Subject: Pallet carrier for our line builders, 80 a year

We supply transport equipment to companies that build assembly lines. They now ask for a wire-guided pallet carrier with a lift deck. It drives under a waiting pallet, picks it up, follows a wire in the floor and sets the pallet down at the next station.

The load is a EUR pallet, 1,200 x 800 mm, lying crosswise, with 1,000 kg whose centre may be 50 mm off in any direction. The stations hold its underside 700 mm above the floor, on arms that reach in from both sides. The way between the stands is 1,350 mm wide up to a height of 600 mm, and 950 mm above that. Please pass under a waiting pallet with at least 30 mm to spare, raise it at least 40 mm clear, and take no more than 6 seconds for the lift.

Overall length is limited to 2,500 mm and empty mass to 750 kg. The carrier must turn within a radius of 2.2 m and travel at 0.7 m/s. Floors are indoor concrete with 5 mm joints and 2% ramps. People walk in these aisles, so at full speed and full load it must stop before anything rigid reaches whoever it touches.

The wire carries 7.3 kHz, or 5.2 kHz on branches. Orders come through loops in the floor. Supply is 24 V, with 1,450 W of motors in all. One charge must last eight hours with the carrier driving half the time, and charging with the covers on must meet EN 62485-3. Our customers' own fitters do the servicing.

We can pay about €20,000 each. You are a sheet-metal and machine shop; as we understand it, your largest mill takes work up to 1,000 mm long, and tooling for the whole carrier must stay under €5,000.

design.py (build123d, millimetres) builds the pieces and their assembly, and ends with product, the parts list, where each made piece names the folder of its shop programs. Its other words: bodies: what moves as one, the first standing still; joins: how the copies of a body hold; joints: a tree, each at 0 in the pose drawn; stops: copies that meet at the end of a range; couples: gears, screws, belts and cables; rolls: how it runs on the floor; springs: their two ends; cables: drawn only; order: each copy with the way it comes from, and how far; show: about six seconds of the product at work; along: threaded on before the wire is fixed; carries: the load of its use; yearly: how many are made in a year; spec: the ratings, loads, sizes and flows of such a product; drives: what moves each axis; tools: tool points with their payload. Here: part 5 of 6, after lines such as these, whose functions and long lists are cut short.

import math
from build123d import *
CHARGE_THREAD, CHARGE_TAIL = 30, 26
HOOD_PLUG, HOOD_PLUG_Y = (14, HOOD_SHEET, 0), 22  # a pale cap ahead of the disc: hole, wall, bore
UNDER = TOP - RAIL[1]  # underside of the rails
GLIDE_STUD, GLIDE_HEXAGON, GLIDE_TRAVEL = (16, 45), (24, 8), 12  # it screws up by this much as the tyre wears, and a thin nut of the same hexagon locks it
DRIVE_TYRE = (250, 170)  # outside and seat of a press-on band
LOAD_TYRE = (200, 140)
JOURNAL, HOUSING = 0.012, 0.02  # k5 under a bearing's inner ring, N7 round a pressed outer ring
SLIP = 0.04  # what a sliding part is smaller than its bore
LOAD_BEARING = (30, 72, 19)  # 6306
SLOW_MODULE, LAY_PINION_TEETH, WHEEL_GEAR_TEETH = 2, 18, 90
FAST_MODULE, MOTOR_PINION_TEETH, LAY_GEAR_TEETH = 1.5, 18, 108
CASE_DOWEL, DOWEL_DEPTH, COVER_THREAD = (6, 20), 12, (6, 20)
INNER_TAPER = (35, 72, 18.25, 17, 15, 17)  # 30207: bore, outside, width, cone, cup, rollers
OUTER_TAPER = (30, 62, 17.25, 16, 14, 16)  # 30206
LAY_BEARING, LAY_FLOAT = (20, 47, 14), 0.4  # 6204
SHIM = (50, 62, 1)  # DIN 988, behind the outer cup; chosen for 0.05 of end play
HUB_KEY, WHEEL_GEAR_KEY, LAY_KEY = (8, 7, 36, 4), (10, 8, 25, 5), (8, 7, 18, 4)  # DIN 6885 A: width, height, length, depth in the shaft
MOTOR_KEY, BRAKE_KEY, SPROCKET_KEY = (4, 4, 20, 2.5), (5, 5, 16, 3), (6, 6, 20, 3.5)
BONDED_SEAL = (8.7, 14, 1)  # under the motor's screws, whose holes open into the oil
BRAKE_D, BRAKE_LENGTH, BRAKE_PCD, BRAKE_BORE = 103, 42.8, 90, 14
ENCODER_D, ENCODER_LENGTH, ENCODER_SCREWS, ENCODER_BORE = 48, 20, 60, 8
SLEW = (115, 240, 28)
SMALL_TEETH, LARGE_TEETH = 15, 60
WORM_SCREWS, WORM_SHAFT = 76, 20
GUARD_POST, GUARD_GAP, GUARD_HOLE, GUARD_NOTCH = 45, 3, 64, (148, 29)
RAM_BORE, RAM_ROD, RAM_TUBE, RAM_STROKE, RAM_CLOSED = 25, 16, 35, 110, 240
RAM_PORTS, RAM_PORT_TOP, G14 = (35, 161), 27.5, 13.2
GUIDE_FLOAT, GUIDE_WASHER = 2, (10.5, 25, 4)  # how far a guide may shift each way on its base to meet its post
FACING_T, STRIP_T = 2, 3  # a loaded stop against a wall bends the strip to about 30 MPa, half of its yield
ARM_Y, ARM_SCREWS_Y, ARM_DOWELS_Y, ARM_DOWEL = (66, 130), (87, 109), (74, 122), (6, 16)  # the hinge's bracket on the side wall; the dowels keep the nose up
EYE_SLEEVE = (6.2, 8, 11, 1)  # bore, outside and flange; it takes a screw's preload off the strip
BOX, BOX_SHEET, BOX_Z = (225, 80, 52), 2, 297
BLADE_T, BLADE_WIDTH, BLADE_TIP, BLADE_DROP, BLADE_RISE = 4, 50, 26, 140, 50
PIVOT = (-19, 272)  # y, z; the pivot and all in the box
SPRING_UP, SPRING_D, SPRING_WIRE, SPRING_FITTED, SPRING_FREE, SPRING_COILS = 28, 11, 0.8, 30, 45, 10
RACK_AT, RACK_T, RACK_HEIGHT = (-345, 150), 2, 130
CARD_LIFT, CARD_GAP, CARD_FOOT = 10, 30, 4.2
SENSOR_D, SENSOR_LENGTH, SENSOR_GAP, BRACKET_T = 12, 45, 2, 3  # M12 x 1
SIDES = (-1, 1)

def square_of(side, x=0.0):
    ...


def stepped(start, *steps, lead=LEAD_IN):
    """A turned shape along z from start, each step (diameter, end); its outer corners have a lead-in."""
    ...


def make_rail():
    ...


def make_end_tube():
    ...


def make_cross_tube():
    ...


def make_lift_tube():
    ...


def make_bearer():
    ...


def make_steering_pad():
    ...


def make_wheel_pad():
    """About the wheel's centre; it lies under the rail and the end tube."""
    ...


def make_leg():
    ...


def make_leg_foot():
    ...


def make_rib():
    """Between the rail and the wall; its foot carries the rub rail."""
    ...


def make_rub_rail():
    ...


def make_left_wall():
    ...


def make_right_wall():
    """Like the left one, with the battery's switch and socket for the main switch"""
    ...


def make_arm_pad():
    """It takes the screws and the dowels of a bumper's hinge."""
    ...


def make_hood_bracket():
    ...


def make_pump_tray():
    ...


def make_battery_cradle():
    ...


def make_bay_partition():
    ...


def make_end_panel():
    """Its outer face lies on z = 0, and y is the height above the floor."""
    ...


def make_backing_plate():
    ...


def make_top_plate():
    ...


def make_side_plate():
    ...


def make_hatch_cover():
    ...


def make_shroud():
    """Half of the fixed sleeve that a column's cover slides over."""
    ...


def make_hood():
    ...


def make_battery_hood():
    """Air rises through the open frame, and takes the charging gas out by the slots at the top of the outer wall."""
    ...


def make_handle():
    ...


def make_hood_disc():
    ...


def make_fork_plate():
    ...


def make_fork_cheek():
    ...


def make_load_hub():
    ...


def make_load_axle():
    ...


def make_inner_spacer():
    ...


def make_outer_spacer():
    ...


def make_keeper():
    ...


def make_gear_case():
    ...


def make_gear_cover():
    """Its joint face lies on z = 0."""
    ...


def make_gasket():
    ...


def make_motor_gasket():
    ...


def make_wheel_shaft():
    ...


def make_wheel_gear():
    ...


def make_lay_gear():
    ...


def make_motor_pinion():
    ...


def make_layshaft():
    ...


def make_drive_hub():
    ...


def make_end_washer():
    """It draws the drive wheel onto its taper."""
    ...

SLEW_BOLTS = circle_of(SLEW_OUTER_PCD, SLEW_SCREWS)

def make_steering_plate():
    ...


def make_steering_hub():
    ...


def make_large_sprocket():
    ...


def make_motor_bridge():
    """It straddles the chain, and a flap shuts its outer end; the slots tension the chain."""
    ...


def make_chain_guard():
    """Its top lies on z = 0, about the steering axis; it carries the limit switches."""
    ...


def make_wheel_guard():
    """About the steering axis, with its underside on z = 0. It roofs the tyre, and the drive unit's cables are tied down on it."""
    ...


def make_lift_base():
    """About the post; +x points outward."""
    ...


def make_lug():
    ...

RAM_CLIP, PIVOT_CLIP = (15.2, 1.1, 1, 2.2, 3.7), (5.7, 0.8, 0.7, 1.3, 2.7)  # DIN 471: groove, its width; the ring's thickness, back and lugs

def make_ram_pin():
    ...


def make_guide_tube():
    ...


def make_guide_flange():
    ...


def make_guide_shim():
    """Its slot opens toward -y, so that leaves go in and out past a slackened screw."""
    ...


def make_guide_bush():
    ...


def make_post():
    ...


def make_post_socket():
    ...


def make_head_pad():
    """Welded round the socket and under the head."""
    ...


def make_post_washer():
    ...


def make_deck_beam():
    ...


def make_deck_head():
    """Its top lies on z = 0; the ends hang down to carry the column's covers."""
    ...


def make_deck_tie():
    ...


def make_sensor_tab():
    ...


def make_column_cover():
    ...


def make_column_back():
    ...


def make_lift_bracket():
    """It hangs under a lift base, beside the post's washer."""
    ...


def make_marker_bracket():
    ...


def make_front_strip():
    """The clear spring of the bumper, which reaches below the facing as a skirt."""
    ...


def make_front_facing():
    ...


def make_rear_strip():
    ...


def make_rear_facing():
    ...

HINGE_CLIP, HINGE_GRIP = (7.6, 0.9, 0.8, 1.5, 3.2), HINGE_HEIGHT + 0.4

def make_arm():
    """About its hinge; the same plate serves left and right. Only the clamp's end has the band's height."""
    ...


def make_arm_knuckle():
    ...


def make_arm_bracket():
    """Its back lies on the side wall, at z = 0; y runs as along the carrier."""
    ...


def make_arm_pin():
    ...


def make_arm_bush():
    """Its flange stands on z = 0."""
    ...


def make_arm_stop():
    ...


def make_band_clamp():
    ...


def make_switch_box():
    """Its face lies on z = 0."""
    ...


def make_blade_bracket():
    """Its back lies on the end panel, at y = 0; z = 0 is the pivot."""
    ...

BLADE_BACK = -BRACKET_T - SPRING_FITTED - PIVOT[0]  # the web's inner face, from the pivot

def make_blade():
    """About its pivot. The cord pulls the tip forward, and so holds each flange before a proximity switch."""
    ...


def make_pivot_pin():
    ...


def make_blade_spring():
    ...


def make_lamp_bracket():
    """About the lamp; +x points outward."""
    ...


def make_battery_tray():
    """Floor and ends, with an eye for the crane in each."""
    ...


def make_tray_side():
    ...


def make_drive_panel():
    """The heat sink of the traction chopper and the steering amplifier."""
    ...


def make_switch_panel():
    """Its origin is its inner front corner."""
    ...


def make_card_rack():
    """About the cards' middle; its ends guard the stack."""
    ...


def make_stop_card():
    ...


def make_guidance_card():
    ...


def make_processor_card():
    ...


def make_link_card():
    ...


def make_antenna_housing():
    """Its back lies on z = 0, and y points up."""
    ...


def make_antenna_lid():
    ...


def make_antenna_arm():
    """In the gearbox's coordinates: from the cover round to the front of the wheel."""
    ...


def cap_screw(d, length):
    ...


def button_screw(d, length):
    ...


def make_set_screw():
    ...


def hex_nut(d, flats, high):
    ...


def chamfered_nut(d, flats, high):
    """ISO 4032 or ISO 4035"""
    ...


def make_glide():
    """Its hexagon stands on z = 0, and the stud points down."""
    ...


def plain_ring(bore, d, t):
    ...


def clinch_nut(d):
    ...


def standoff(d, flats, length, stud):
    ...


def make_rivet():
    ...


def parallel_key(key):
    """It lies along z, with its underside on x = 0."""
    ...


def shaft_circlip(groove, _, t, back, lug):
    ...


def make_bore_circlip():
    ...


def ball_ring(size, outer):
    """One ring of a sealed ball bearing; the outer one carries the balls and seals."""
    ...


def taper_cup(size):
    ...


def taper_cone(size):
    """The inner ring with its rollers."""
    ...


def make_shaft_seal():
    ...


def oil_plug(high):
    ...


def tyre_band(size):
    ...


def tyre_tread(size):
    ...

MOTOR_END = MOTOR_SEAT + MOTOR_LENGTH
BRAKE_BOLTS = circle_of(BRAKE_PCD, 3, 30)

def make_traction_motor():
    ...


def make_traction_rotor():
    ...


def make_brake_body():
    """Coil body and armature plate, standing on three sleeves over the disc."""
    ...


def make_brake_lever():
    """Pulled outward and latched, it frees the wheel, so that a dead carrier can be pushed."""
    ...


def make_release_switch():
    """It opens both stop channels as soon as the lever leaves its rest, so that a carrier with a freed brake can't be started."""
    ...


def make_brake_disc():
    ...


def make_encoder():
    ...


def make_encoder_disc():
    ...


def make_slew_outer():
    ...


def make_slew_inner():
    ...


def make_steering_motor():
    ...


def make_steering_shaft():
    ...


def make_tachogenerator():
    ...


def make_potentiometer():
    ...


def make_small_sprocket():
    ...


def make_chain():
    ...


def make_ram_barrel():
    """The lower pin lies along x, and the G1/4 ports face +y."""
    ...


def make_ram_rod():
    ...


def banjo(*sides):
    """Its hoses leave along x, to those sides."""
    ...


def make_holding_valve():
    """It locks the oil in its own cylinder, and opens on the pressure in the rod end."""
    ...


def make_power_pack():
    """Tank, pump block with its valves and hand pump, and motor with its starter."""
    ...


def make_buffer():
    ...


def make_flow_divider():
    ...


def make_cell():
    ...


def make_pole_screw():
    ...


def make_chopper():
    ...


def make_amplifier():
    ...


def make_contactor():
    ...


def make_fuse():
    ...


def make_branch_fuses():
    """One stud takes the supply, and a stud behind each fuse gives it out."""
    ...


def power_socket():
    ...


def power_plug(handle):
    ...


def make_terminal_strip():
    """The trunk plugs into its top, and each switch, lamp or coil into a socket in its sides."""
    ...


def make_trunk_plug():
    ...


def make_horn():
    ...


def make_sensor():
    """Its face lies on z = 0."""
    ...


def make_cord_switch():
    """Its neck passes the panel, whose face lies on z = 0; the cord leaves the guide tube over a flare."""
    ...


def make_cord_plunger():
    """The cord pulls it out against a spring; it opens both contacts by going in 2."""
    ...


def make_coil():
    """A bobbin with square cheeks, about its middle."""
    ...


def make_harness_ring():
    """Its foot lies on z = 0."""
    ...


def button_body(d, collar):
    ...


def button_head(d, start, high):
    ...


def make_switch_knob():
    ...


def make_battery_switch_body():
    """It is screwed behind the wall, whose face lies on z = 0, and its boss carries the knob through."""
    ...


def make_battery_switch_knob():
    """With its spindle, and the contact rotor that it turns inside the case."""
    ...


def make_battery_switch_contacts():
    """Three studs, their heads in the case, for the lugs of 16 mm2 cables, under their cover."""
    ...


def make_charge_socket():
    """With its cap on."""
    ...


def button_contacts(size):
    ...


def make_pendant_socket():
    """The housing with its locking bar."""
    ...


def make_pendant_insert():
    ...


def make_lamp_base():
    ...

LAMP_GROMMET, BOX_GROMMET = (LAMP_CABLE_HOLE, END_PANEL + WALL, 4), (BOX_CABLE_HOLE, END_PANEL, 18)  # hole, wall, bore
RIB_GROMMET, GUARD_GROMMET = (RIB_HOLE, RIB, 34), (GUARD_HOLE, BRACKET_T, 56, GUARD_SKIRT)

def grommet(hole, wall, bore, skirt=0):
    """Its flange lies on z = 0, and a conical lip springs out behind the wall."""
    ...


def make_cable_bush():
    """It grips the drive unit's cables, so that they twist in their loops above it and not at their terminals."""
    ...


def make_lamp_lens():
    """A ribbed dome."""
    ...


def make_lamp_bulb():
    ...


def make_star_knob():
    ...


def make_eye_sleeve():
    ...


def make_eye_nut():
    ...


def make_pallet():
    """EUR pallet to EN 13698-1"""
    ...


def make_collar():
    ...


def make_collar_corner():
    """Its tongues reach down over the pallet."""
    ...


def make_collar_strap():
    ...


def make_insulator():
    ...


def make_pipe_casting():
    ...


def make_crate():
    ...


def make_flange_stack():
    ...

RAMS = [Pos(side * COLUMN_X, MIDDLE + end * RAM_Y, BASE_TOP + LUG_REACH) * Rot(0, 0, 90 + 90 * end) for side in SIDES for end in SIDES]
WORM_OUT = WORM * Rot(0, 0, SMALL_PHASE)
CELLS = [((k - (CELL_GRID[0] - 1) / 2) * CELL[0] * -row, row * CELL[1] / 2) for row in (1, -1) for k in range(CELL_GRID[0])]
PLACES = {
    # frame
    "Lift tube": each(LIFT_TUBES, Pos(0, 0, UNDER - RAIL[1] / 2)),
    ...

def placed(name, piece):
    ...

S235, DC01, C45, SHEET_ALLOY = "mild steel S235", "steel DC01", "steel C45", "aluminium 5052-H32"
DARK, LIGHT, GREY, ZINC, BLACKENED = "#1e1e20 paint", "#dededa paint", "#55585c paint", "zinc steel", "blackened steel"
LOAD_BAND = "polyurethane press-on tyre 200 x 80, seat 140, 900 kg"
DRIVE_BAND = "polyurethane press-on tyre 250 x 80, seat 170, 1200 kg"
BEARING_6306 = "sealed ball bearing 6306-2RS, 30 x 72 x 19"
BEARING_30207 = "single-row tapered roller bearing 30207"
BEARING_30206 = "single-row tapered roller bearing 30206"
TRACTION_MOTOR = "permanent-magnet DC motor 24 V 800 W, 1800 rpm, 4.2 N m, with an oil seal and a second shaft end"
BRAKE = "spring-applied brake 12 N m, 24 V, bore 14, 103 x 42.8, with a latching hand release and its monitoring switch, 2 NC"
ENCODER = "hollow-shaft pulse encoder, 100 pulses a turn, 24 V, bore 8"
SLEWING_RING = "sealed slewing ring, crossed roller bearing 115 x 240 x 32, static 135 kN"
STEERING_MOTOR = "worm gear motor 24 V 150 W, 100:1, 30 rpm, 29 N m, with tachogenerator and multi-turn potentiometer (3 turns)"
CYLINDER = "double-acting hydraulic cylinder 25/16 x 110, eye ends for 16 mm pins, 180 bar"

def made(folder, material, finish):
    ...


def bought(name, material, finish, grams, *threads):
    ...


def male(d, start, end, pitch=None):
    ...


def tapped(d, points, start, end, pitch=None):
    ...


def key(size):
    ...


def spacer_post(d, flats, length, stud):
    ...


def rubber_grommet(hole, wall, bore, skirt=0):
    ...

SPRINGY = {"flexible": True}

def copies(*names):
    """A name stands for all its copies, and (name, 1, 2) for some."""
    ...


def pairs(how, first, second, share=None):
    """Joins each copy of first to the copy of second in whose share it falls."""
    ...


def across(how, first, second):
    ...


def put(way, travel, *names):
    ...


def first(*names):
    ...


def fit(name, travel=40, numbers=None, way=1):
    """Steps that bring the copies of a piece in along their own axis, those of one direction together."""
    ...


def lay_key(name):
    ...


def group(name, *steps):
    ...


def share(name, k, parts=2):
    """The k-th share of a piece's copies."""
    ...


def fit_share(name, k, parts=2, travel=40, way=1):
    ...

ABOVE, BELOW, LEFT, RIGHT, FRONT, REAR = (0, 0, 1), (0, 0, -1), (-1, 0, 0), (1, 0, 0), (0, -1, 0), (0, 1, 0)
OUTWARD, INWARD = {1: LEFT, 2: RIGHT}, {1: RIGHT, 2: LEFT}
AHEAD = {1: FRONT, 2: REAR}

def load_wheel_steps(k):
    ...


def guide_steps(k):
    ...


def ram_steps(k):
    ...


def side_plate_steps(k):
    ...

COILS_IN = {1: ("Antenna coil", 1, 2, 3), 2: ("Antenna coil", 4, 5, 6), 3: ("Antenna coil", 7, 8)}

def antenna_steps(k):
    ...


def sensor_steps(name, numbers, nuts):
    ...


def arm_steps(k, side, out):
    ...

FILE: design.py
def end_steps(k):
    """Panel, bumper switch, lamps and bumper of one end."""
    end, out, left, right = ("Front", "Rear")[k - 1], AHEAD[k], OUTWARD[k], INWARD[k]
    lamps = [step for n in (2 * k - 1, 2 * k) for step in (
        group(f"lamp {n}", first(("Lamp bracket", n)), put(out, 20, ("Lamp base", n), ("Lamp lens", n), ("Lamp bulb", n)), fit_share("Lamp screw", n, 4)), put(out, 20, f"@lamp {n}"))]
    return [
        group(f"end panel {k}", first(("End panel", k)), fit_share("Backing plate", k, way=-1), fit_share("Backing screw", k), fit_share("Small backing screw", k),
              put(AHEAD[3 - k], 60, share("Cord switch", k), share("Cord plunger", k)), fit_share("Cord switch nut", k, travel=50)),
        *fit_share("Tube grommet", k, travel=20), put(out, 50, f"@end panel {k}"), *fit_share("Panel screw", k), *fit_share("Panel grommet", k, travel=20), *fit_share("Lamp grommet", k, travel=20),
        put(out, 30, ("Blade bracket", k)), *fit("Box screw", 40, [4 + k]), *fit_share("Spring post", k),
        *fit_share("Blade spring", k), put(out, 40, ("Blade", k)), put(left, 80, ("Pivot pin", k)), *fit_share("Pivot circlip", k, travel=20),
        *sensor_steps("Proximity switch", [3 + 2 * k, 4 + 2 * k], [3 + 2 * k, 4 + 2 * k]), *fit_share("Box standoff", k),
        group(f"switch box {k}", first(("Switch box", k)), fit_share("Socket nut", k, travel=60), put(out, 20, ("Pendant socket", k), ("Pendant insert", k)), fit_share("Socket screw", k),
              put(out, 30, ("Reset body", k), ("Reset head", k)), fit_share("Reset nut", k, travel=60)),
        put(out, 70, f"@switch box {k}"), *fit("Box screw", 40, [2 * k - 1, 2 * k]), *lamps, *fit_share("Lamp foot screw", k),
        *fit_share("Arm bracket", k), *fit_share("Arm screw", k), *fit_share("Arm dowel", k), *arm_steps(k, 1, left), *arm_steps(k, 2, right),
        *fit_share("Arm pin", k, travel=70, way=-1), *fit_share("Arm circlip", k, travel=20),
        group(f"bumper {k}", first(f"{end} strip"), put(ABOVE, 160, f"{end} facing"), fit(f"{end} rivet", 20), fit_share("Eye sleeve", k), fit_share("Eye nut", k), fit_share("Eye screw", k)),
        put(BELOW, 240, f"@bumper {k}"), *fit_share("Clamp sleeve", k), *fit_share("Band clamp", k), *fit_share("Clamp screw", k),
    ]


def hood_steps(k):
    disc = [put(ABOVE, 20, "Hood disc", "Hood plug")] if k == 1 else []
    return [group(f"hood {k}", first(("Hood", "Battery hood")[k - 1]), fit_share("Handle", k), fit_share("Handle screw", k), disc), put(ABOVE, 130, f"@hood {k}") | {"path": [[0, 0, 110], [0, 20 * AHEAD[k][1], 0], [0, 0, 120]]},
            *fit_share("Hood knob", k)]


def past_rub_rail(out, drop, *before):
    """The way from the inside of a side wall: down below the rail, inward, and down."""
    return {"path": [*before, [0, 0, -drop], [-60 * out[0], 0, 0], [0, 0, -250]]}


def wall_steps(k):
    wall = ("Left wall", "Right wall")[k - 1]
    return [group(f"wall {k}", first(wall), fit_share("Wall nut", k, travel=20), put(INWARD[k], 50, share("Arm pad", k))), put(OUTWARD[k], 60, f"@wall {k}")]


def button_steps(unit, k, head, out):
    """Its nut and contacts come down between rail and wall, or up from below if it sits under the rail."""
    high = PLACES[f"{unit} body"][k - 1].position.Z
    way = lambda reach: {"from": list(ABOVE), "path": [[-reach * out[0], 0, 0], [0, 0, 150]]} if high > UNDER else past_rub_rail(out, high - 200, [-reach * out[0], 0, 0])
    return [put(out, 30, (f"{unit} body", k), (f"{unit} {head}", k)), put(BELOW, 300, (f"{unit} nut", k)) | way(24), put(BELOW, 300, (f"{unit} contacts", k)) | way(14)]


# Cut edges are dressed. Screws are set with threadlocker, but for those of the covers, and those in the bumpers' strips, which it would craze: these have a polyamide patch
ORDER = [
    # the frame is welded in a jig, and painted
    first("Lift tube"), put(ABOVE, 50, "Rail"), put(ABOVE, 120, "End tube", "Cross tube"), put(ABOVE, 100, "Bearer"), put(ABOVE, 30, "Steering pad"), put(ABOVE, 30, "Hood bracket"),
    put(ABOVE, 120, "Lift base"), put(ABOVE, 120, share("Lug", 1)), put(BELOW, 30, "Pump tray"), put(BELOW, 120, "Wheel pad"), put(BELOW, 30, "Leg"), put(BELOW, 30, "Leg foot"),
    group("battery cradle", first("Battery cradle"), fit("Antenna nut", numbers=[3, 4, 5, 6])), put(BELOW, 120, "@battery cradle"),
    put(LEFT, 250, ("Bay partition", 1)), put(RIGHT, 250, ("Bay partition", 2)), put(LEFT, 30, share("Rib", 1)), put(RIGHT, 30, share("Rib", 2)), put(BELOW, 30, "Rub rail"),
    *wall_steps(1), *wall_steps(2),
    # electrics that the running gear would hide
    *(put(BELOW, 250, share("Rib grommet", k)) | past_rub_rail(OUTWARD[k], 50, [0, 12, 0]) for k in (1, 2)),
    *(put(BELOW, 250, ("Harness ring", 4 * k - 3, 4 * k - 2)) | past_rub_rail(OUTWARD[k], 50, [0, 130, 0]) for k in (1, 2)),
    *(put(BELOW, 250, ("Harness ring", 4 * k - 1, 4 * k)) | past_rub_rail(OUTWARD[k], 50) for k in (1, 2)),
    *fit("Harness screw"), *button_steps("Stop button", 1, "head", LEFT), *button_steps("Stop button", 2, "head", RIGHT), *button_steps("Main switch", 1, "knob", LEFT),
    put(BELOW, 250, "Battery switch body", "Battery switch knob", "Battery switch contacts") | {"path": [[-60, 0, 0], [0, 0, -250]]}, *fit("Battery switch screw"),
    put(RIGHT, 60, "Charge socket"), put(BELOW, 250, "Charge socket nut") | {"path": [[-46, 0, 0], [0, 0, -250]]},
    group("drive panel", first("Drive panel"), put(FRONT, 20, "Chopper", "Steering amplifier"), fit("Driver screw", 80)), put(BELOW, 250, "@drive panel"), *fit("Drive panel screw"),
    *antenna_steps(2), *antenna_steps(3), *load_wheel_steps(1), *load_wheel_steps(2), *fit("Fork bolt", 250),
    *(step for k in (1, 2) for step in (group(f"glide {k}", first(("Glide", k)), fit("Glide nut", 50, [k])), put(BELOW, 50, f"@glide {k}"))),
    # steer-drive unit; it is filled through the breather's hole with gear oil until it runs from the level plug's, about 1.3 l
    # both shafts get their gears and bearings under the press; the wheel gear reaches in behind the layshaft's outer bearing, so they go into the case together, in mesh
    group("wheel shaft", first("Wheel shaft"), lay_key("Wheel gear key"), put(LEFT, 60, "Wheel gear"), put(RIGHT, 90, "Inner cone"), put(LEFT, 30, "Outer cone")),
    group("layshaft", first("Layshaft"), lay_key("Lay key"), put(RIGHT, 50, "Lay gear"), *(put(OUTWARD[k], 30, ("Lay bearing outer ring", k), ("Lay bearing inner ring", k)) for k in (1, 2))),
    group("gear set", first("@wheel shaft"), put(REAR, 100, "@layshaft")),
    group("gear cover", first("Gear cover"), put(RIGHT, 30, "Shim"), put(RIGHT, 30, "Outer cup"), fit("Drain plug"), fit("Breather"), fit("Level plug")),
    group("drive wheel", first("Drive hub"), put(RIGHT, 90, "Drive band", "Drive tyre")),
    group("traction motor", first("Traction motor", "Traction rotor"), lay_key("Motor key"), put(LEFT, 40, "Motor pinion"), lay_key("Brake key"), put(RIGHT, 70, "Brake body", "Brake lever", "Release switch", "Brake disc"),
          fit("Brake screw", 60), put(RIGHT, 30, "Encoder", "Encoder disc"), fit("Encoder screw")),
    group("antenna arm", first("Antenna arm"), fit_share("Antenna nut", 1, 3, 20)),
    group("wheel guard", first("Wheel guard"), fit("Wheel guard nut", 20)),
    group("drive unit", first("Gear case"), put(LEFT, 120, "Inner cup"), put(RIGHT, 120, "Shaft seal"), put(LEFT, 180, "@gear set"),
          put(LEFT, 30, "Cover dowel"), put(LEFT, 30, "Gasket"), put(LEFT, 30, "@gear cover"), fit("Cover screw"), lay_key("Hub key"), put(RIGHT, 140, "@drive wheel"),
          put(RIGHT, 60, "End washer"), fit("End screw", 80, [1]), put(RIGHT, 120, "Motor gasket"), put(RIGHT, 180, "@traction motor"), fit("Bonded seal", 260), fit("Motor screw", 260),
          put(RIGHT, 140, "@wheel guard"), fit("Wheel guard screw", 100), put(LEFT, 260, "@antenna arm"), fit("Antenna arm screw", 50), antenna_steps(1), put(ABOVE, 40, "Cable bush")),
    group("steering plate", first("Steering plate"), put(BELOW, 30, "Slewing outer ring", "Slewing inner ring"), fit("Ring screw"), fit("Fixed stop")),
    put(ABOVE, 150, "@steering plate"), *fit("Steering plate bolt", 120), put(BELOW, 350, "@drive unit"), put(ABOVE, 150, "Steering hub"),
    group("large sprocket", first("Large sprocket"), fit("Moving stop"), fit("Stop nut"), fit("Limit flag")), put(ABOVE, 100, "@large sprocket"), *fit("Hub screw", 150),
    group("steering motor", first("Steering motor", "Steering shaft", "Tachogenerator", "Potentiometer"), put(BELOW, 60, "Motor bridge"), fit("Worm screw", 60), put(Plane(WORM_OUT).x_dir, 70, "Sprocket key"),
          put(BELOW, 60, "Small sprocket"), fit("Set screw", 60)),
    put(ABOVE, 100, "@steering motor"), *fit("Bridge bolt", 150), first("Chain") | {"in_place": "wound"}, *fit("Guard post", 100),
    put(ABOVE, 150, "Chain guard"), *fit("Guard screw", 100), *fit("Guard grommet"), *sensor_steps("Proximity switch", [1, 2], [1, 2]),
    # lift; each guide is plumbed on its four shim packs with a frame level, floats there until its post stands in it, and is then screwed down from below
    group("lift bracket", first("Lift bracket"), sensor_steps("Proximity switch", [3, 4], [3, 4])), put(BELOW, 250, "@lift bracket"), *fit("Bracket screw", 250),
    put(BELOW, 200, "Marker bracket"), *fit("Marker screw", 20), *sensor_steps("Marker sensor", [1, 2], [9, 10]),
    put(ABOVE, 100, "Guide shim"), *guide_steps(1), *guide_steps(2), *(step for k in range(1, 5) for step in ram_steps(k)),
    *fit_share("Ram pin", 1, travel=60, way=-1), *fit_share("Ram circlip", 1, travel=10),
    put(ABOVE, 250, "Buffer"), put(ABOVE, 250, "Power pack"), put(ABOVE, 150, "Flow divider"), put(ABOVE, 150, "Terminal strip", "Trunk plug"), put(ABOVE, 150, "Horn"), *fit("Pump screw", 250), *fit("Unit screw", 250),
    group("top plate", first("Top plate"), fit("Hatch nut"), put(ABOVE, 20, ("Shroud", 2, 4))), put(ABOVE, 300, "@top plate"), *fit("Top plate screw"),
    group("deck", first("Deck head"), put(BELOW, 200, "Post socket"), put(BELOW, 200, "Head pad"), put(BELOW, 200, share("Lug", 2)), put(ABOVE, 20, "Deck beam"), put(ABOVE, 50, "Deck tie"), put(ABOVE, 40, "Sensor tab"),
          put(BELOW, 200, "Post"), fit("Post screw", 80), sensor_steps("Pallet sensor", [1], [11])),
    put(ABOVE, 500, "@deck"), *fit("Guide washer", 250), *fit("Guide screw", 250), put(BELOW, 150, "Post washer"), *fit("End screw", 150, [2, 3]),
    *(put(INWARD[k], 120, ("Ram pin", 3 + 2 * k, 4 + 2 * k)) | {"path": [[120 * INWARD[k][0], 0, 0], [0, -700, 0]]} for k in (1, 2)), *fit_share("Ram circlip", 2, travel=10),
    *side_plate_steps(1), *side_plate_steps(2), *fit("Side plate screw"),
    *(put(INWARD[k], 150, ("Column back", k)) | {"path": [[150 * INWARD[k][0], 0, 0], [0, 900, 0]]} for k in (1, 2)), *(put(OUTWARD[k], 250, ("Column cover", k)) for k in (1, 2)),
    *fit("Column screw"), *fit("Column top screw"), put(ABOVE, 200, "Hatch cover") | {"path": [[0, 0, 200], [0, -800, 0]]}, *fit("Hatch screw"),
    # rack and switch gear
    group("card rack", first("Card rack"), fit("Card foot", way=-1)), put(ABOVE, 200, "@card rack"), *fit("Rack screw", 200), put(ABOVE, 200, "Motor socket", "Motor plug"), *fit("Motor socket screw", 200),
    group("switch panel", first("Switch panel"), put(ABOVE, 20, "Battery socket", "Battery plug"), put(ABOVE, 20, "Main fuse", "Main contactor", "Branch fuses"), fit("Switch gear screw", 100)),
    put(ABOVE, 200, "@switch panel"), *fit("Switch panel screw", 200),
    *(step for k, card in enumerate(("Stop card", "Guidance card", "Processor card"), 1) for step in (put(ABOVE, 150, card), *fit_share("Card spacer", k, 3, 150))),
    put(ABOVE, 150, "Link card"), *fit("Card screw", 100),
    *end_steps(1), *end_steps(2),
    group("battery", first("Battery tray"), put(FRONT, 20, ("Tray side", 1)), put(REAR, 20, ("Tray side", 2)), *(put(ABOVE, 400, ("Cell", k)) for k in range(1, len(CELLS) + 1)), fit("Pole screw")),
    put(ABOVE, 700, "@battery"), *hood_steps(1), *hood_steps(2),
    # the load
    put(ABOVE, 20, "Pallet"), put(ABOVE, 60, "Collar", "Collar corner", "Collar strap"), put(ABOVE, 250, "Insulator", "Crate", "Flange stack"), put(ABOVE, 250, "Pipe casting"),
]

JOINS = [
    # MAG fillet welds
    *across("weld", "Rail", "Lift tube"), *across("weld", "End tube", "Rail"), *across("weld", "Cross tube", "Rail"),
    *across("weld", "Bearer", ("End tube", 1)), *across("weld", "Bearer", ("Cross tube", 1)), *pairs("weld", "Steering pad", "Bearer"),
    *pairs("weld", share("Hood bracket", 1), "Steering pad"), *across("weld", share("Hood bracket", 2), ("Cross tube", 2)),
    *across("weld", "Lift base", "Lift tube"), *pairs("weld", share("Lug", 1), "Lift base"), *across("weld", "Pump tray", "Lift tube"),
    *pairs("weld", "Wheel pad", "Rail"), *across("weld", "Wheel pad", ("End tube", 2)), *across("weld", "Battery cradle", ("Cross tube", 2)), *across("weld", "Battery cradle", ("End tube", 2)),
    *pairs("weld", "Leg", "Rail"), *pairs("weld", "Leg foot", "Leg"), *across("weld", "Bay partition", "Battery cradle"), *pairs("weld", "Rib", "Rail"), *pairs("weld", "Rib", "Rub rail"),
    *across("weld", share("Rib", 1), "Left wall"), *across("weld", share("Rib", 2), "Right wall"),
    *across("weld", share("Arm pad", 1), "Left wall"), *across("weld", share("Arm pad", 2), "Right wall"),
    *pairs("weld", ("Arm knuckle", 1, 3), "Left arm"), *pairs("weld", ("Arm knuckle", 2, 4), "Right arm"),
    *pairs("weld", "Fork cheek", "Fork plate"), *pairs("weld", "Guide flange", "Guide tube"), *across("weld", ("Shroud", 2, 4), "Top plate"), *pairs("weld", ("Shroud", 1, 3), "Side plate"), *across("weld", "Tray side", "Battery tray"),
    *pairs("weld", "Deck beam", "Deck head"), *across("weld", "Deck tie", "Deck beam"), *across("weld", "Sensor tab", "Deck tie"), *pairs("weld", "Post socket", "Deck head"),
    *pairs("weld", "Head pad", "Deck head"), *pairs("weld", "Head pad", "Post socket"), *pairs("weld", share("Lug", 2), "Deck head"),
    # press fits; the tyres sit on knurled seats, and the gears are keyed as well
    *pairs("press", "Load band", "Load hub"), *pairs("press", "Load bearing outer ring", "Load hub"), *pairs("press", "Drive band", "Drive hub"), *pairs("press", "Guide bush", "Guide tube"),
    *pairs("press", "Inner cup", "Gear case"), *pairs("press", "Cable bush", "Gear case"), *pairs("press", "Shaft seal", "Gear case"), *pairs("press", "Cover dowel", "Gear case"),
    *pairs("press", "Inner cone", "Wheel shaft"), *pairs("press", "Outer cone", "Wheel shaft"), *pairs("press", "Wheel gear", "Wheel shaft"),
    *pairs("press", "Lay gear", "Layshaft"), *pairs("press", "Lay bearing inner ring", "Layshaft"), *pairs("press", "Motor pinion", "Traction rotor"),
    *pairs("press", "Arm bush", "Arm knuckle"), *pairs("press", "Arm dowel", "Arm pad", (1, 1, 3, 3, 4, 4, 2, 2)),
    # self-clinching nuts and standoffs
    *across("press", share("Wall nut", 1), "Left wall"), *across("press", share("Wall nut", 2), "Right wall"), *across("press", "Hatch nut", "Top plate"), *pairs("press", "Socket nut", "Switch box"),
    *across("press", ("Antenna nut", 1, 2), "Antenna arm"), *across("press", ("Antenna nut", 3, 4, 5, 6), "Battery cradle"), *across("press", "Card foot", "Card rack"),
    *across("press", "Wheel guard nut", "Wheel guard"),
    # adhesive and retaining compound
    *pairs("glue", "Encoder disc", "Traction rotor"), *pairs("glue", "Hood disc", ("Hood", 1)), *(pair for k, coils in COILS_IN.items() for pair in across("glue", coils, ("Antenna housing", k))),
    # held by their weight
    *across("rests", "Battery tray", "Battery cradle"), *across("rests", "Cell", "Battery tray"),
    *across("rests", "Pallet", "Deck beam"), *(pair for name in ("Collar", "Insulator", "Crate", "Flange stack") for pair in across("rests", name, "Pallet")),
    *across("rests", "Pipe casting", "Crate"),
]

BODIES = {
    "chassis": copies("Rail"),
    "drive unit": copies("Gear case", "Gasket", "Gear cover", "Cover dowel", "Cover screw", "Antenna arm screw", "Drain plug", "Breather", "Level plug", "Inner cup", "Outer cup", "Shaft seal", "Lay bearing outer ring",
                         "Traction motor", "Motor screw", "Brake body", "Brake lever", "Release switch", "Brake screw", "Encoder", "Encoder screw", "Antenna arm", "Slewing inner ring", "Steering hub", "Large sprocket", "Hub screw",
                         "Moving stop", "Stop nut", "Limit flag", "Shim", "Motor gasket", "Bonded seal", "Cable bush", "Wheel guard", "Wheel guard nut", "Wheel guard screw",
                         COILS_IN[1], *(share(name, 1, 3) for name in ("Antenna housing", "Antenna lid", "Lid screw", "Antenna screw", "Antenna nut"))),
    "drive wheel": copies("Drive tyre", "Drive band", "Drive hub", "Wheel shaft", "Wheel gear", "Wheel gear key", "Hub key", "Inner cone", "Outer cone", "End washer", ("End screw", 1)),
    "layshaft": copies("Layshaft", "Lay gear", "Lay key", "Lay bearing inner ring"),
    "traction rotor": copies("Traction rotor", "Motor pinion", "Motor key", "Brake disc", "Brake key", "Encoder disc"),
    "steering shaft": copies("Steering shaft", "Small sprocket", "Sprocket key", "Set screw"),
    **{f"{side} wheel": copies(*(share(name, k) for name in ("Load tyre", "Load band", "Load hub", "Load bearing outer ring", "Bore circlip"))) for k, side in ((1, "left"), (2, "right"))},
    "deck": copies("Deck beam", "Deck head", "Deck tie", "Sensor tab", "Post socket", "Head pad", "Post", "Post screw", "Column cover", "Column back", "Column screw", "Column top screw", "Ram rod", "Pallet sensor", ("Sensor nut", 11),
                   "Post washer", ("End screw", 2, 3), *(share(name, 2) for name in ("Lug", "Ram pin", "Ram circlip")),
                   "Pallet", "Collar", "Collar corner", "Collar strap", "Insulator", "Crate", "Pipe casting", "Flange stack"),
    "front blade": ["Blade-1"],
    "rear blade": ["Blade-2"],
}


def hinge(name, on, moves, place, axis, **more):
    return {"name": name, "type": "hinge", "on": on, "moves": moves, "at": list(place.position), "axis": list(axis), **more}


def lift_force(bar):
    """The flow divider takes 10 bar, and the cylinders' seals 8%."""
    return round(len(RAMS) * math.pi * RAM_BORE ** 2 / 4 * (bar - 10) / 10 * 0.92)


GEAR_RATIO = WHEEL_GEAR_TEETH / LAY_PINION_TEETH * LAY_GEAR_TEETH / MOTOR_PINION_TEETH
CHAIN_RATIO = LARGE_TEETH / SMALL_TEETH
BLADE_SWING = round(math.degrees(math.asin(-PIVOT[0] / math.hypot(BLADE_DROP, BLADE_BACK)) - math.atan2(BLADE_BACK, BLADE_DROP)), 1)
BLADES = ((1, "front"), (2, "rear"))
PAYLOAD = 1000

if __name__ == "__main__":
    assembly = Compound(children=[
        *placed("Lift tube", make_lift_tube()),  # Lift tube
        *placed("Rail", make_rail()),  # Rail
        *placed("End tube", make_end_tube()),  # End tube
        *placed("Cross tube", make_cross_tube()),  # Cross tube
        *placed("Bearer", make_bearer()),  # Bearer
        *placed("Steering pad", make_steering_pad()),  # Steering pad
        *placed("Hood bracket", make_hood_bracket()),  # Hood bracket
        *placed("Lift base", make_lift_base()),  # Lift base
        *placed("Lug", make_lug()),  # Lug
        *placed("Pump tray", make_pump_tray()),  # Pump tray
        *placed("Wheel pad", make_wheel_pad()),  # Wheel pad
        *placed("Leg", make_leg()),  # Leg
        *placed("Leg foot", make_leg_foot()),  # Leg foot
        *placed("Glide", make_glide()),  # Glide
        *placed("Glide nut", chamfered_nut(GLIDE_STUD[0], *GLIDE_HEXAGON)),  # Glide nut
        *placed("Battery cradle", make_battery_cradle()),  # Battery cradle
        *placed("Bay partition", make_bay_partition()),  # Bay partition
        *placed("Rib", make_rib()),  # Rib
        *placed("Rub rail", make_rub_rail()),  # Rub rail
        *placed("Left wall", make_left_wall()),  # Left wall
        *placed("Right wall", make_right_wall()),  # Right wall

        *placed("Arm pad", make_arm_pad()),  # Arm pad
        *placed("Wall nut", clinch_nut(6)),  # Wall nut
        *placed("Rib grommet", grommet(*RIB_GROMMET)),  # Rib grommet
        *placed("End panel", make_end_panel()),  # End panel
        *placed("Panel screw", button_screw(6, 12)),  # Panel screw
        *placed("Backing plate", make_backing_plate()),  # Backing plate
        *placed("Backing screw", button_screw(6, 10)),  # Backing screw
        *placed("Small backing screw", button_screw(4, 8)),  # Small backing screw
        *placed("Top plate", make_top_plate()),  # Top plate
        *placed("Top plate screw", button_screw(4, 8)),  # Top plate screw
        *placed("Side plate", make_side_plate()),  # Side plate
        *placed("Side plate screw", button_screw(4, 8)),  # Side plate screw
        *placed("Hatch nut", clinch_nut(6)),  # Hatch nut
        *placed("Hatch cover", make_hatch_cover()),  # Hatch cover
        *placed("Hatch screw", button_screw(6, 10)),  # Hatch screw
        *placed("Shroud", make_shroud()),  # Shroud
        *placed("Hood", make_hood()),  # Hood
        *placed("Battery hood", make_battery_hood()),  # Battery hood
        *placed("Hood plug", grommet(*HOOD_PLUG)),  # Hood plug
        *placed("Handle", make_handle()),  # Handle
        *placed("Handle screw", button_screw(4, 8)),  # Handle screw
        *placed("Hood disc", make_hood_disc()),  # Hood disc
        *placed("Hood knob", make_star_knob()),  # Hood knob
        *placed("Fork plate", make_fork_plate()),  # Fork plate
        *placed("Fork cheek", make_fork_cheek()),  # Fork cheek
        *placed("Fork bolt", cap_screw(10, 20)),  # Fork bolt
        *placed("Load hub", make_load_hub()),  # Load hub
        *placed("Load band", tyre_band(LOAD_TYRE)),  # Load band
        *placed("Load tyre", tyre_tread(LOAD_TYRE)),  # Load tyre
        *placed("Load bearing outer ring", ball_ring(LOAD_BEARING, True)),  # Load bearing outer ring
        *placed("Load bearing inner ring", ball_ring(LOAD_BEARING, False)),  # Load bearing inner ring
        *placed("Bore circlip", make_bore_circlip()),  # Bore circlip
        *placed("Inner spacer", make_inner_spacer()),  # Inner spacer
        *placed("Outer spacer", make_outer_spacer()),  # Outer spacer
        *placed("Load axle", make_load_axle()),  # Load axle
        *placed("Keeper", make_keeper()),  # Keeper
        *placed("Keeper screw", cap_screw(6, 12)),  # Keeper screw
        *placed("Gear case", make_gear_case()),  # Gear case
        *placed("Gasket", make_gasket()),  # Gasket
        *placed("Gear cover", make_gear_cover()),  # Gear cover
        *placed("Cover dowel", stepped(0, (CASE_DOWEL[0] + JOURNAL, CASE_DOWEL[1]), lead=0.6)),  # Cover dowel
        *placed("Cover screw", cap_screw(6, 40)),  # Cover screw
        *placed("Antenna arm screw", cap_screw(6, 40)),  # Antenna arm screw
        *placed("Drain plug", oil_plug(3)),  # Drain plug
        *placed("Breather", oil_plug(9)),  # Breather
        *placed("Level plug", oil_plug(3)),  # Level plug
        *placed("Inner cup", taper_cup(INNER_TAPER)),  # Inner cup
        *placed("Inner cone", taper_cone(INNER_TAPER)),  # Inner cone
        *placed("Outer cup", taper_cup(OUTER_TAPER)),  # Outer cup
        *placed("Outer cone", taper_cone(OUTER_TAPER)),  # Outer cone
        *placed("Shim", plain_ring(SHIM[0], SHIM[1] - SLIP, SHIM[2])),  # Shim
        *placed("Shaft seal", make_shaft_seal()),  # Shaft seal
        *placed("Wheel shaft", make_wheel_shaft()),  # Wheel shaft
        *placed("Wheel gear", make_wheel_gear()),  # Wheel gear
        *placed("Wheel gear key", parallel_key(WHEEL_GEAR_KEY)),  # Wheel gear key
        *placed("Hub key", parallel_key(HUB_KEY)),  # Hub key
        *placed("Drive hub", make_drive_hub()),  # Drive hub
        *placed("Drive band", tyre_band(DRIVE_TYRE)),  # Drive band
        *placed("Drive tyre", tyre_tread(DRIVE_TYRE)),  # Drive tyre
        *placed("End washer", make_end_washer()),  # End washer
        *placed("End screw", cap_screw(12, 30)),  # End screw
        *placed("Layshaft", make_layshaft()),  # Layshaft
        *placed("Lay gear", make_lay_gear()),  # Lay gear
        *placed("Lay key", parallel_key(LAY_KEY)),  # Lay key
        *placed("Lay bearing outer ring", ball_ring(LAY_BEARING, True)),  # Lay bearing outer ring
        *placed("Lay bearing inner ring", ball_ring(LAY_BEARING, False)),  # Lay bearing inner ring
        *placed("Traction motor", make_traction_motor()),  # Traction motor
        *placed("Traction rotor", make_traction_rotor()),  # Traction rotor
        *placed("Motor gasket", make_motor_gasket()),  # Motor gasket
        *placed("Bonded seal", plain_ring(*BONDED_SEAL)),  # Bonded seal
        *placed("Motor screw", cap_screw(8, 20)),  # Motor screw
        *placed("Motor pinion", make_motor_pinion()),  # Motor pinion
        *placed("Motor key", parallel_key(MOTOR_KEY)),  # Motor key
        *placed("Brake body", make_brake_body()),  # Brake body
        *placed("Brake lever", make_brake_lever()),  # Brake lever
        *placed("Release switch", make_release_switch()),  # Release switch
        *placed("Brake disc", make_brake_disc()),  # Brake disc
        *placed("Brake key", parallel_key(BRAKE_KEY)),  # Brake key
        *placed("Brake screw", cap_screw(5, 50)),  # Brake screw
        *placed("Encoder", make_encoder()),  # Encoder
        *placed("Encoder disc", make_encoder_disc()),  # Encoder disc
        *placed("Encoder screw", cap_screw(3, 8)),  # Encoder screw
        *placed("Antenna arm", make_antenna_arm()),  # Antenna arm
        *placed("Cable bush", make_cable_bush()),  # Cable bush
        *placed("Wheel guard", make_wheel_guard()),  # Wheel guard
        *placed("Wheel guard nut", clinch_nut(6)),  # Wheel guard nut
        *placed("Wheel guard screw", cap_screw(6, 20)),  # Wheel guard screw
        *placed("Steering plate", make_steering_plate()),  # Steering plate
        *placed("Steering plate bolt", cap_screw(12, 35)),  # Steering plate bolt
        *placed("Slewing outer ring", make_slew_outer()),  # Slewing outer ring
        *placed("Slewing inner ring", make_slew_inner()),  # Slewing inner ring
        *placed("Ring screw", cap_screw(10, 30)),  # Ring screw
        *placed("Steering hub", make_steering_hub()),  # Steering hub
        *placed("Large sprocket", make_large_sprocket()),  # Large sprocket
        *placed("Hub screw", cap_screw(10, 90)),  # Hub screw
        *placed("Fixed stop", cap_screw(10, 16)),  # Fixed stop
        *placed("Moving stop", cap_screw(10, 16)),  # Moving stop
        *placed("Stop nut", chamfered_nut(10, 16, 8.4)),  # Stop nut
        *placed("Limit flag", cap_screw(6, 8)),  # Limit flag
        *placed("Motor bridge", make_motor_bridge()),  # Motor bridge
        *placed("Bridge bolt", cap_screw(8, 20)),  # Bridge bolt
        *placed("Steering motor", make_steering_motor()),  # Steering motor
        *placed("Steering shaft", make_steering_shaft()),  # Steering shaft
        *placed("Tachogenerator", make_tachogenerator()),  # Tachogenerator
        *placed("Potentiometer", make_potentiometer()),  # Potentiometer
        *placed("Worm screw", cap_screw(6, 16)),  # Worm screw
        *placed("Small sprocket", make_small_sprocket()),  # Small sprocket
        *placed("Sprocket key", parallel_key(SPROCKET_KEY)),  # Sprocket key
        *placed("Set screw", make_set_screw()),  # Set screw
        *placed("Chain", make_chain()),  # Chain
        *placed("Guard post", standoff(6, 10, GUARD_POST, 10)),  # Guard post
        *placed("Chain guard", make_chain_guard()),  # Chain guard
        *placed("Guard grommet", grommet(*GUARD_GROMMET)),  # Guard grommet
        *placed("Guard screw", cap_screw(6, 12)),  # Guard screw
        *placed("Guide tube", make_guide_tube()),  # Guide tube
        *placed("Guide flange", make_guide_flange()),  # Guide flange
        *placed("Guide bush", make_guide_bush()),  # Guide bush
        *placed("Guide shim", make_guide_shim()),  # Guide shim
        *placed("Guide washer", plain_ring(*GUIDE_WASHER)),  # Guide washer
        *placed("Guide screw", cap_screw(10, 35)),  # Guide screw
        *placed("Ram barrel", make_ram_barrel()),  # Ram barrel
        *placed("Ram rod", make_ram_rod()),  # Ram rod
        *placed("Holding valve", make_holding_valve()),  # Holding valve
        *placed("Banjo", banjo(1)),  # Banjo
        *placed("Twin banjo", banjo(*SIDES)),  # Twin banjo
        *placed("Ram pin", make_ram_pin()),  # Ram pin
        *placed("Ram circlip", shaft_circlip(*RAM_CLIP)),  # Ram circlip
        *placed("Power pack", make_power_pack()),  # Power pack
        *placed("Buffer", make_buffer()),  # Buffer
        *placed("Flow divider", make_flow_divider()),  # Flow divider
        *placed("Pump screw", cap_screw(6, 12)),  # Pump screw
        *placed("Unit screw", cap_screw(4, 10)),  # Unit screw
        *placed("Lift bracket", make_lift_bracket()),  # Lift bracket
        *placed("Bracket screw", cap_screw(6, 12)),  # Bracket screw
        *placed("Marker bracket", make_marker_bracket()),  # Marker bracket
        *placed("Marker screw", cap_screw(4, 8)),  # Marker screw
        *placed("Deck beam", make_deck_beam()),  # Deck beam
        *placed("Deck head", make_deck_head()),  # Deck head
        *placed("Deck tie", make_deck_tie()),  # Deck tie
        *placed("Sensor tab", make_sensor_tab()),  # Sensor tab
        *placed("Post socket", make_post_socket()),  # Post socket
        *placed("Head pad", make_head_pad()),  # Head pad
        *placed("Post", make_post()),  # Post
        *placed("Post screw", cap_screw(16, 30)),  # Post screw
        *placed("Post washer", make_post_washer()),  # Post washer
        *placed("Column cover", make_column_cover()),  # Column cover
        *placed("Column back", make_column_back()),  # Column back
        *placed("Column screw", button_screw(8, 10)),  # Column screw
        *placed("Column top screw", button_screw(8, 10)),  # Column top screw
        *placed("Front strip", make_front_strip()),  # Front strip
        *placed("Front facing", make_front_facing()),  # Front facing
        *placed("Rear strip", make_rear_strip()),  # Rear strip
        *placed("Rear facing", make_rear_facing()),  # Rear facing
        *placed("Front rivet", make_rivet()),  # Front rivet
        *placed("Rear rivet", make_rivet()),  # Rear rivet
        *placed("Right arm", make_arm()),  # Right arm
        *placed("Left arm", make_arm()),  # Left arm
        *placed("Arm knuckle", make_arm_knuckle()),  # Arm knuckle
        *placed("Arm bush", make_arm_bush()),  # Arm bush
        *placed("Arm stop", make_arm_stop()),  # Arm stop
        *placed("Arm bracket", make_arm_bracket()),  # Arm bracket
        *placed("Arm dowel", stepped(0, (ARM_DOWEL[0] + JOURNAL, ARM_DOWEL[1]), lead=0.6)),  # Arm dowel
        *placed("Arm pin", make_arm_pin()),  # Arm pin
        *placed("Arm circlip", shaft_circlip(*HINGE_CLIP)),  # Arm circlip
        *placed("Clamp sleeve", plain_ring(*EYE_SLEEVE[:2], STRIP_T)),  # Clamp sleeve
        *placed("Arm screw", button_screw(6, 16)),  # Arm screw
        *placed("Band clamp", make_band_clamp()),  # Band clamp
        *placed("Clamp screw", button_screw(6, 16)),  # Clamp screw
        *placed("Eye nut", make_eye_nut()),  # Eye nut
        *placed("Eye sleeve", make_eye_sleeve()),  # Eye sleeve
        *placed("Eye screw", button_screw(6, 10)),  # Eye screw
        *placed("Cord switch", make_cord_switch()),  # Cord switch
        *placed("Cord plunger", make_cord_plunger()),  # Cord plunger
        *placed("Cord switch nut", hex_nut(SENSOR_D, 17, 4)),  # Cord switch nut
        *placed("Switch box", make_switch_box()),  # Switch box
        *placed("Box standoff", standoff(4, 7, BOX[2] - BOX_SHEET, 6)),  # Box standoff
        *placed("Box screw", button_screw(4, 8)),  # Box screw
        *placed("Pendant socket", make_pendant_socket()),  # Pendant socket
        *placed("Pendant insert", make_pendant_insert()),  # Pendant insert
        *placed("Socket nut", clinch_nut(4)),  # Socket nut
        *placed("Socket screw", button_screw(4, 8)),  # Socket screw
        *placed("Reset body", button_body(16, 22)),  # Reset body
        *placed("Reset head", button_head(28, 0.4 * 16, 20)),  # Reset head
        *placed("Reset nut", hex_nut(16, 19, 4)),  # Reset nut
        *placed("Blade bracket", make_blade_bracket()),  # Blade bracket
        *placed("Spring post", standoff(4, 7, SPRING_FITTED, 8)),  # Spring post
        *placed("Blade spring", make_blade_spring()),  # Blade spring
        *placed("Blade", make_blade()),  # Blade
        *placed("Pivot pin", make_pivot_pin()),  # Pivot pin
        *placed("Pivot circlip", shaft_circlip(*PIVOT_CLIP)),  # Pivot circlip
        *placed("Tube grommet", grommet(*BOX_GROMMET)),  # Tube grommet
        *placed("Panel grommet", grommet(*BOX_GROMMET)),  # Panel grommet
        *placed("Lamp grommet", grommet(*LAMP_GROMMET)),  # Lamp grommet
        *placed("Lamp bracket", make_lamp_bracket()),  # Lamp bracket
        *placed("Lamp base", make_lamp_base()),  # Lamp base
        *placed("Lamp lens", make_lamp_lens()),  # Lamp lens
        *placed("Lamp bulb", make_lamp_bulb()),  # Lamp bulb
        *placed("Lamp screw", button_screw(4, 12)),  # Lamp screw
        *placed("Lamp foot screw", button_screw(4, 8)),  # Lamp foot screw
        *placed("Battery tray", make_battery_tray()),  # Battery tray
        *placed("Tray side", make_tray_side()),  # Tray side
        *placed("Cell", make_cell()),  # Cell
        *placed("Pole screw", make_pole_screw()),  # Pole screw
        *placed("Drive panel", make_drive_panel()),  # Drive panel
        *placed("Drive panel screw", cap_screw(4, 12)),  # Drive panel screw
        *placed("Chopper", make_chopper()),  # Chopper
        *placed("Steering amplifier", make_amplifier()),  # Steering amplifier
        *placed("Driver screw", cap_screw(4, 12)),  # Driver screw
        *placed("Switch panel", make_switch_panel()),  # Switch panel
        *placed("Switch panel screw", cap_screw(4, 10)),  # Switch panel screw
        *placed("Battery socket", power_socket()),  # Battery socket
        *placed("Battery plug", power_plug(True)),  # Battery plug
        *placed("Main fuse", make_fuse()),  # Main fuse
        *placed("Main contactor", make_contactor()),  # Main contactor
        *placed("Branch fuses", make_branch_fuses()),  # Branch fuses
        *placed("Switch gear screw", cap_screw(4, 8)),  # Switch gear screw
        *placed("Motor socket", power_socket()),  # Motor socket
        *placed("Motor plug", power_plug(False)),  # Motor plug
        *placed("Motor socket screw", cap_screw(4, 8)),  # Motor socket screw
        *placed("Card rack", make_card_rack()),  # Card rack
        *placed("Rack screw", cap_screw(4, 6)),  # Rack screw
        *placed("Card foot", plain_ring(3, CARD_FOOT, RACK_T + CARD_LIFT)),  # Card foot
        *placed("Card spacer", standoff(3, 5.5, CARD_GAP, 6)),  # Card spacer
        *placed("Card screw", button_screw(3, 6)),  # Card screw
        *placed("Stop card", make_stop_card()),  # Stop card
        *placed("Guidance card", make_guidance_card()),  # Guidance card
        *placed("Processor card", make_processor_card()),  # Processor card
        *placed("Link card", make_link_card()),  # Link card
        *placed("Terminal strip", make_terminal_strip()),  # Terminal strip
        *placed("Trunk plug", make_trunk_plug()),  # Trunk plug
        *placed("Horn", make_horn()),  # Horn
        *placed("Antenna housing", make_antenna_housing()),  # Antenna housing
        *placed("Antenna coil", make_coil()),  # Antenna coil
        *placed("Antenna lid", make_antenna_lid()),  # Antenna lid
        *placed("Lid screw", cap_screw(4, 12)),  # Lid screw
        *placed("Antenna screw", cap_screw(5, 40)),  # Antenna screw
        *placed("Antenna nut", clinch_nut(5)),  # Antenna nut
        *placed("Proximity switch", make_sensor()),  # Proximity switch
        *placed("Marker sensor", make_sensor()),  # Marker sensor
        *placed("Pallet sensor", make_sensor()),  # Pallet sensor
        *placed("Sensor nut", hex_nut(SENSOR_D, 17, 4)),  # Sensor nut
        *placed("Stop button body", button_body(22, 29.5)),  # Stop button body
        *placed("Stop button head", button_head(40, 0.4 * 22, 26)),  # Stop button head
        *placed("Stop button nut", hex_nut(22, 27, 6)),  # Stop button nut
        *placed("Stop button contacts", button_contacts((38, 30, 44))),  # Stop button contacts
        *placed("Main switch body", button_body(22, 29.5)),  # Main switch body
        *placed("Main switch knob", make_switch_knob()),  # Main switch knob
        *placed("Main switch nut", hex_nut(22, 27, 6)),  # Main switch nut
        *placed("Main switch contacts", button_contacts((30, 38, 44))),  # Main switch contacts
        *placed("Battery switch body", make_battery_switch_body()),  # Battery switch body
        *placed("Battery switch knob", make_battery_switch_knob()),  # Battery switch knob
        *placed("Battery switch screw", button_screw(5, 12)),  # Battery switch screw
        *placed("Battery switch contacts", make_battery_switch_contacts()),  # Battery switch contacts
        *placed("Charge socket", make_charge_socket()),  # Charge socket
        *placed("Charge socket nut", hex_nut(CHARGE_THREAD, 36, 6)),  # Charge socket nut
        *placed("Harness ring", make_harness_ring()),  # Harness ring
        *placed("Harness screw", button_screw(5, 10)),  # Harness screw
        *placed("Pallet", make_pallet()),  # Pallet
        *placed("Collar", make_collar()),  # Collar
        *placed("Collar corner", make_collar_corner()),  # Collar corner
        *placed("Collar strap", make_collar_strap()),  # Collar strap
        *placed("Insulator", make_insulator()),  # Insulator
        *placed("Crate", make_crate()),  # Crate
        *placed("Pipe casting", make_pipe_casting()),  # Pipe casting
        *placed("Flange stack", make_flange_stack()),  # Flange stack
    ])

product = {
    "name": "Wire-guided pallet carrier",
    "yearly": 80,
    "pieces": {
        "Lift tube": made("lift_tube", S235, DARK),
        "Rail": made("rail", S235, DARK),
        "End tube": made("end_tube", S235, DARK),
        "Cross tube": made("cross_tube", S235, DARK),
        "Bearer": made("bearer", S235, DARK),
        "Steering pad": made("steering_pad", S235, DARK),
        "Hood bracket": made("hood_bracket", S235, DARK),
        "Lift base": made("lift_base", S235, DARK),
        "Lug": made("lug", S235, DARK),
        "Pump tray": made("pump_tray", S235, DARK),
        "Wheel pad": made("wheel_pad", S235, DARK),
        "Leg": made("leg", S235, DARK),
        "Leg foot": made("leg_foot", S235, DARK),
        "Glide": bought("adjustable machine glide, polyamide pad 50 x 15 on a steel M16 stud 45 long with a hexagon 24, 10 kN", "steel and pa6", "black plastic", 130, male(GLIDE_STUD[0], 0, -GLIDE_STUD[1])),
        "Glide nut": {"bought": "ISO4035 M16"},
        "Battery cradle": made("battery_cradle", S235, DARK),
        "Bay partition": made("bay_partition", S235, DARK),
        "Rib": made("rib", S235, DARK),
        "Rub rail": made("rub_rail", S235, DARK),
        "Left wall": made("left_wall", S235, LIGHT),
        "Right wall": made("right_wall", S235, LIGHT),
        "Arm pad": made("arm_pad", S235, LIGHT),
        "Wall nut": {"bought": "CLINCH M6"},
        "Rib grommet": rubber_grommet(*RIB_GROMMET),
        "End panel": made("end_panel", S235, LIGHT),
        "Panel screw": {"bought": "ISO7380 M6x12"},
        "Backing plate": made("backing_plate", S235, ZINC),
        "Backing screw": {"bought": "ISO7380 M6x10", "finish": BLACKENED},
        "Small backing screw": {"bought": "ISO7380 M4x8"},
        "Top plate": made("top_plate", S235, DARK),
        "Top plate screw": {"bought": "ISO7380 M4x8", "finish": BLACKENED},
        "Side plate": made("side_plate", S235, DARK),
        "Side plate screw": {"bought": "ISO7380 M4x8", "finish": BLACKENED},
        "Hatch nut": {"bought": "CLINCH M6"},
        "Hatch cover": made("hatch_cover", S235, DARK),
        "Hatch screw": {"bought": "ISO7380 M6x10", "finish": BLACKENED},
        "Shroud": made("shroud", DC01, DARK),
        "Hood": made("hood", DC01, DARK),
        "Battery hood": made("battery_hood", DC01, DARK),
        "Hood plug": bought("blind rubber grommet for a 14 mm hole, 2 mm panel", "rubber EPDM", "white plastic", 1.3),
        "Handle": made("handle", S235, "blackened steel"),
        "Handle screw": {"bought": "ISO7380 M4x8"},
        "Hood disc": made("hood_disc", "acrylic", "white plastic"),
        "Hood knob": bought("star knob 40, M8x10 stud, DIN 6336", "pa6, glass-filled", "black plastic", 28, male(8, 0, -10)),
        "Fork plate": made("fork_plate", S235, GREY),
        "Fork cheek": made("fork_cheek", S235, GREY),
        "Fork bolt": {"bought": "ISO4762 M10x20"},
        "Load hub": made("load_hub", C45, BLACKENED),
        "Load band": bought(LOAD_BAND, "steel", "steel", 1730),
        "Load tyre": bought(LOAD_BAND, "polyurethane", "#7a4a2a plastic", 1300),
        "Load bearing outer ring": bought(BEARING_6306, "bearing steel", "ground steel", 240),
        "Load bearing inner ring": bought(BEARING_6306, "bearing steel", "ground steel", 110),
        "Bore circlip": bought("bore circlip DIN 472 72 x 2.5, groove 75 x 2.65", "spring steel", "blackened spring steel", 20) | SPRINGY,
        "Inner spacer": made("inner_spacer", "free-cutting steel 11SMnPb30", BLACKENED),
        "Outer spacer": made("outer_spacer", "free-cutting steel 11SMnPb30", BLACKENED),
        "Load axle": made("load_axle", C45, BLACKENED),
        "Keeper": made("keeper", S235, ZINC),
        "Keeper screw": {"bought": "ISO4762 M6x12"},
        "Gear case": made("gear_case", "cast iron", GREY),
        "Gasket": made("gasket", "card", "green"),
        "Gear cover": made("gear_cover", "aluminium 6061-T6", "aluminium"),
        "Cover dowel": {"bought": "ISO2338 6x20"},
        "Cover screw": {"bought": "ISO4762 M6x40"},
        "Antenna arm screw": {"bought": "ISO4762 M6x40"},
        "Drain plug": bought("screw plug DIN908 M10x1 with NBR seal, hexagon socket 5", "steel", ZINC, 8, male(10, 0, -8, 1)),
        "Breather": bought("breather plug M10x1 with NBR seal, hexagon socket 5", "brass", "brass", 12, male(10, 0, -8, 1)),
        "Level plug": bought("oil level screw plug DIN908 M10x1 with NBR seal, hexagon socket 5", "steel", ZINC, 8, male(10, 0, -8, 1)),
        "Inner cup": bought(BEARING_30207, "bearing steel 100Cr6", "ground steel", 106),
        "Inner cone": bought(BEARING_30207, "bearing steel 100Cr6", "ground steel", 214),
        "Outer cup": bought(BEARING_30206, "bearing steel 100Cr6", "ground steel", 76),
        "Outer cone": bought(BEARING_30206, "bearing steel 100Cr6", "ground steel", 154),
        "Shim": bought("shim ring 50 x 62 x 1, steel, DIN 988", "steel", "steel", 8),
        "Shaft seal": bought("rotary shaft seal 35 x 52 x 7, type A, nbr", "rubber", "black rubber", 18),
        "Wheel shaft": made("wheel_shaft", "alloy steel 42CrMo4", "steel"),
        "Wheel gear": made("wheel_gear", "case-hardening steel 16MnCr5", "steel"),
        "Wheel gear key": key(WHEEL_GEAR_KEY),
        "Hub key": key(HUB_KEY),
        "Drive hub": made("drive_hub", C45, BLACKENED),
        "Drive band": bought(DRIVE_BAND, "steel", "steel", 2080),
        "Drive tyre": bought(DRIVE_BAND, "polyurethane", "#7a4a2a plastic", 2250),
        "End washer": made("end_washer", S235, ZINC),
        "End screw": {"bought": "ISO4762 M12x30"},
        "Layshaft": made("layshaft", "case-hardening steel 16MnCr5", "steel"),
        "Lay gear": made("lay_gear", "case-hardening steel 16MnCr5", "steel"),
        "Lay key": key(LAY_KEY),
        "Lay bearing outer ring": {"bought": "BEARING 6204"},
        "Lay bearing inner ring": {"bought": "BEARING 6204"},
        "Traction motor": bought(TRACTION_MOTOR, "steel", "#23456b paint", 7800, *tapped(5, BRAKE_BOLTS, MOTOR_END, MOTOR_END - 12)),
        "Traction rotor": bought(TRACTION_MOTOR, "steel", "steel", 4200),
        "Motor gasket": made("motor_gasket", "card", "green"),
        "Bonded seal": bought("bonded seal M8, 8.7 x 14 x 1, nitrile, 400 bar", "zinc steel", ZINC, 0.6),
        "Motor screw": {"bought": "ISO4762 M8x20"},
        "Motor pinion": made("motor_pinion", "case-hardening steel 16MnCr5", "steel"),
        "Motor key": key(MOTOR_KEY),
        "Brake body": bought(BRAKE, "mild steel S235", ZINC, 1356, *tapped(3, [(side * ENCODER_SCREWS / 2, 0) for side in SIDES], BRAKE_LENGTH, BRAKE_LENGTH - 8)),
        "Brake lever": bought(BRAKE, "steel", ZINC, 90),
        "Release switch": bought(BRAKE, "pa6", "black plastic", 15),
        "Brake disc": bought(BRAKE, "steel hub, aluminium disc with linings", "black linings", 144),
        "Brake key": key(BRAKE_KEY),
        "Brake screw": {"bought": "ISO4762 M5x50"},
        "Encoder": bought(ENCODER, "aluminium", "black paint", 80),
        "Encoder disc": bought(ENCODER, "steel", "steel", 20),
        "Encoder screw": {"bought": "ISO4762 M3x8"},
        "Antenna arm": made("antenna_arm", SHEET_ALLOY, "aluminium"),
        "Cable bush": bought("slit multi-hole cable bush 60 x 12, for 2 x 9 and 3 x 5 mm", "rubber NBR", "black rubber", 38),
        "Wheel guard": made("wheel_guard", SHEET_ALLOY, "aluminium"),
        "Wheel guard nut": {"bought": "CLINCH M6"},
        "Wheel guard screw": {"bought": "ISO4762 M6x20"},
        "Steering plate": made("steering_plate", S235, GREY),
        "Steering plate bolt": {"bought": "ISO4762 M12x35"},
        "Slewing outer ring": bought(SLEWING_RING, "bearing steel", "ground steel", 3970, *tapped(10, SLEW_BOLTS, SLEW[2], 0)),
        "Slewing inner ring": bought(SLEWING_RING, "bearing steel", "ground steel", 2830),
        "Ring screw": {"bought": "ISO4762 M10x30"},
        "Steering hub": made("steering_hub", C45, BLACKENED),
        "Large sprocket": made("large_sprocket", "structural steel S355", BLACKENED),
        "Hub screw": {"bought": "ISO4762 M10x90"},
        "Fixed stop": {"bought": "ISO4762 M10x16"},
        "Moving stop": {"bought": "ISO4762 M10x16"},
        "Stop nut": {"bought": "ISO4032 M10"},
        "Limit flag": {"bought": "ISO4762 M6x8"},
        "Motor bridge": made("motor_bridge", S235, ZINC),
        "Bridge bolt": {"bought": "ISO4762 M8x20"},
        "Steering motor": bought(STEERING_MOTOR, "aluminium and steel", "#23456b paint", 4100, *tapped(6, square_of(WORM_SCREWS), 0, 12)),
        "Steering shaft": bought(STEERING_MOTOR, "steel", "steel", 650),
        "Tachogenerator": bought(STEERING_MOTOR, "steel", "black paint", 150),
        "Potentiometer": bought(STEERING_MOTOR, "aluminium", "aluminium", 60),
        "Worm screw": {"bought": "ISO4762 M6x16"},
        "Small sprocket": bought("sprocket 08B-1, 15 teeth, bore 20, keyway 6", "steel C45", "steel", 341, {"male": False, "d": 6, "pitch": 1, "from": [22.5, 0, 14], "to": [10, 0, 14]}),
        "Sprocket key": key(SPROCKET_KEY),
        "Set screw": {"bought": "ISO4026 M6x10"},
        "Chain": bought("roller chain 08B-1, simplex, 74 pitches", "steel", "grey steel", 660),
        "Guard post": spacer_post(6, 10, GUARD_POST, 10),
        "Chain guard": made("chain_guard", S235, ZINC),
        "Guard grommet": rubber_grommet(*GUARD_GROMMET),
        "Guard screw": {"bought": "ISO4762 M6x12"},
        "Guide tube": made("guide_tube", S235, GREY),
        "Guide flange": made("guide_flange", S235, GREY),
        "Guide bush": bought("oil-filled sintered bronze bush 40 x 50 x 40, ISO 2795", "sintered bronze", "bronze", 190),
        "Guide shim": bought("pack of slotted alignment shims 24 x 24 x 2, slot 11, leaves from 0.025", "stainless steel", "steel", 6),
        "Guide washer": bought("thick washer 10.5 x 25 x 4, DIN 7349", "steel", ZINC, 12.7),
        "Guide screw": {"bought": "ISO4762 M10x35"},
        "Ram barrel": bought(CYLINDER, "steel", "grey paint", 950, *({"male": False, "d": G14, "pitch": 1.337, "from": [0, RAM_PORT_TOP, z], "to": [0, RAM_PORT_TOP - 12, z]} for z in RAM_PORTS)),
        "Ram rod": bought(CYLINDER, "steel, hard chromed", "chrome", 480),
        "Holding valve": bought("leak-free load-holding valve on a banjo bolt, G1/4, set to 130 bar, pilot ratio 4.5", "steel", ZINC, 160, male(G14, 0, -10, 1.337)),
        "Banjo": bought("banjo fitting with its bolt, seals and a pilot tap, G1/4, 250 bar", "steel", ZINC, 70, male(G14, 0, -10, 1.337)),
        "Twin banjo": bought("double banjo fitting with its bolt, seals and a pilot tap, G1/4, 250 bar", "steel", ZINC, 85, male(G14, 0, -10, 1.337)),
        "Ram pin": made("ram_pin", "alloy steel 42CrMo4", BLACKENED),
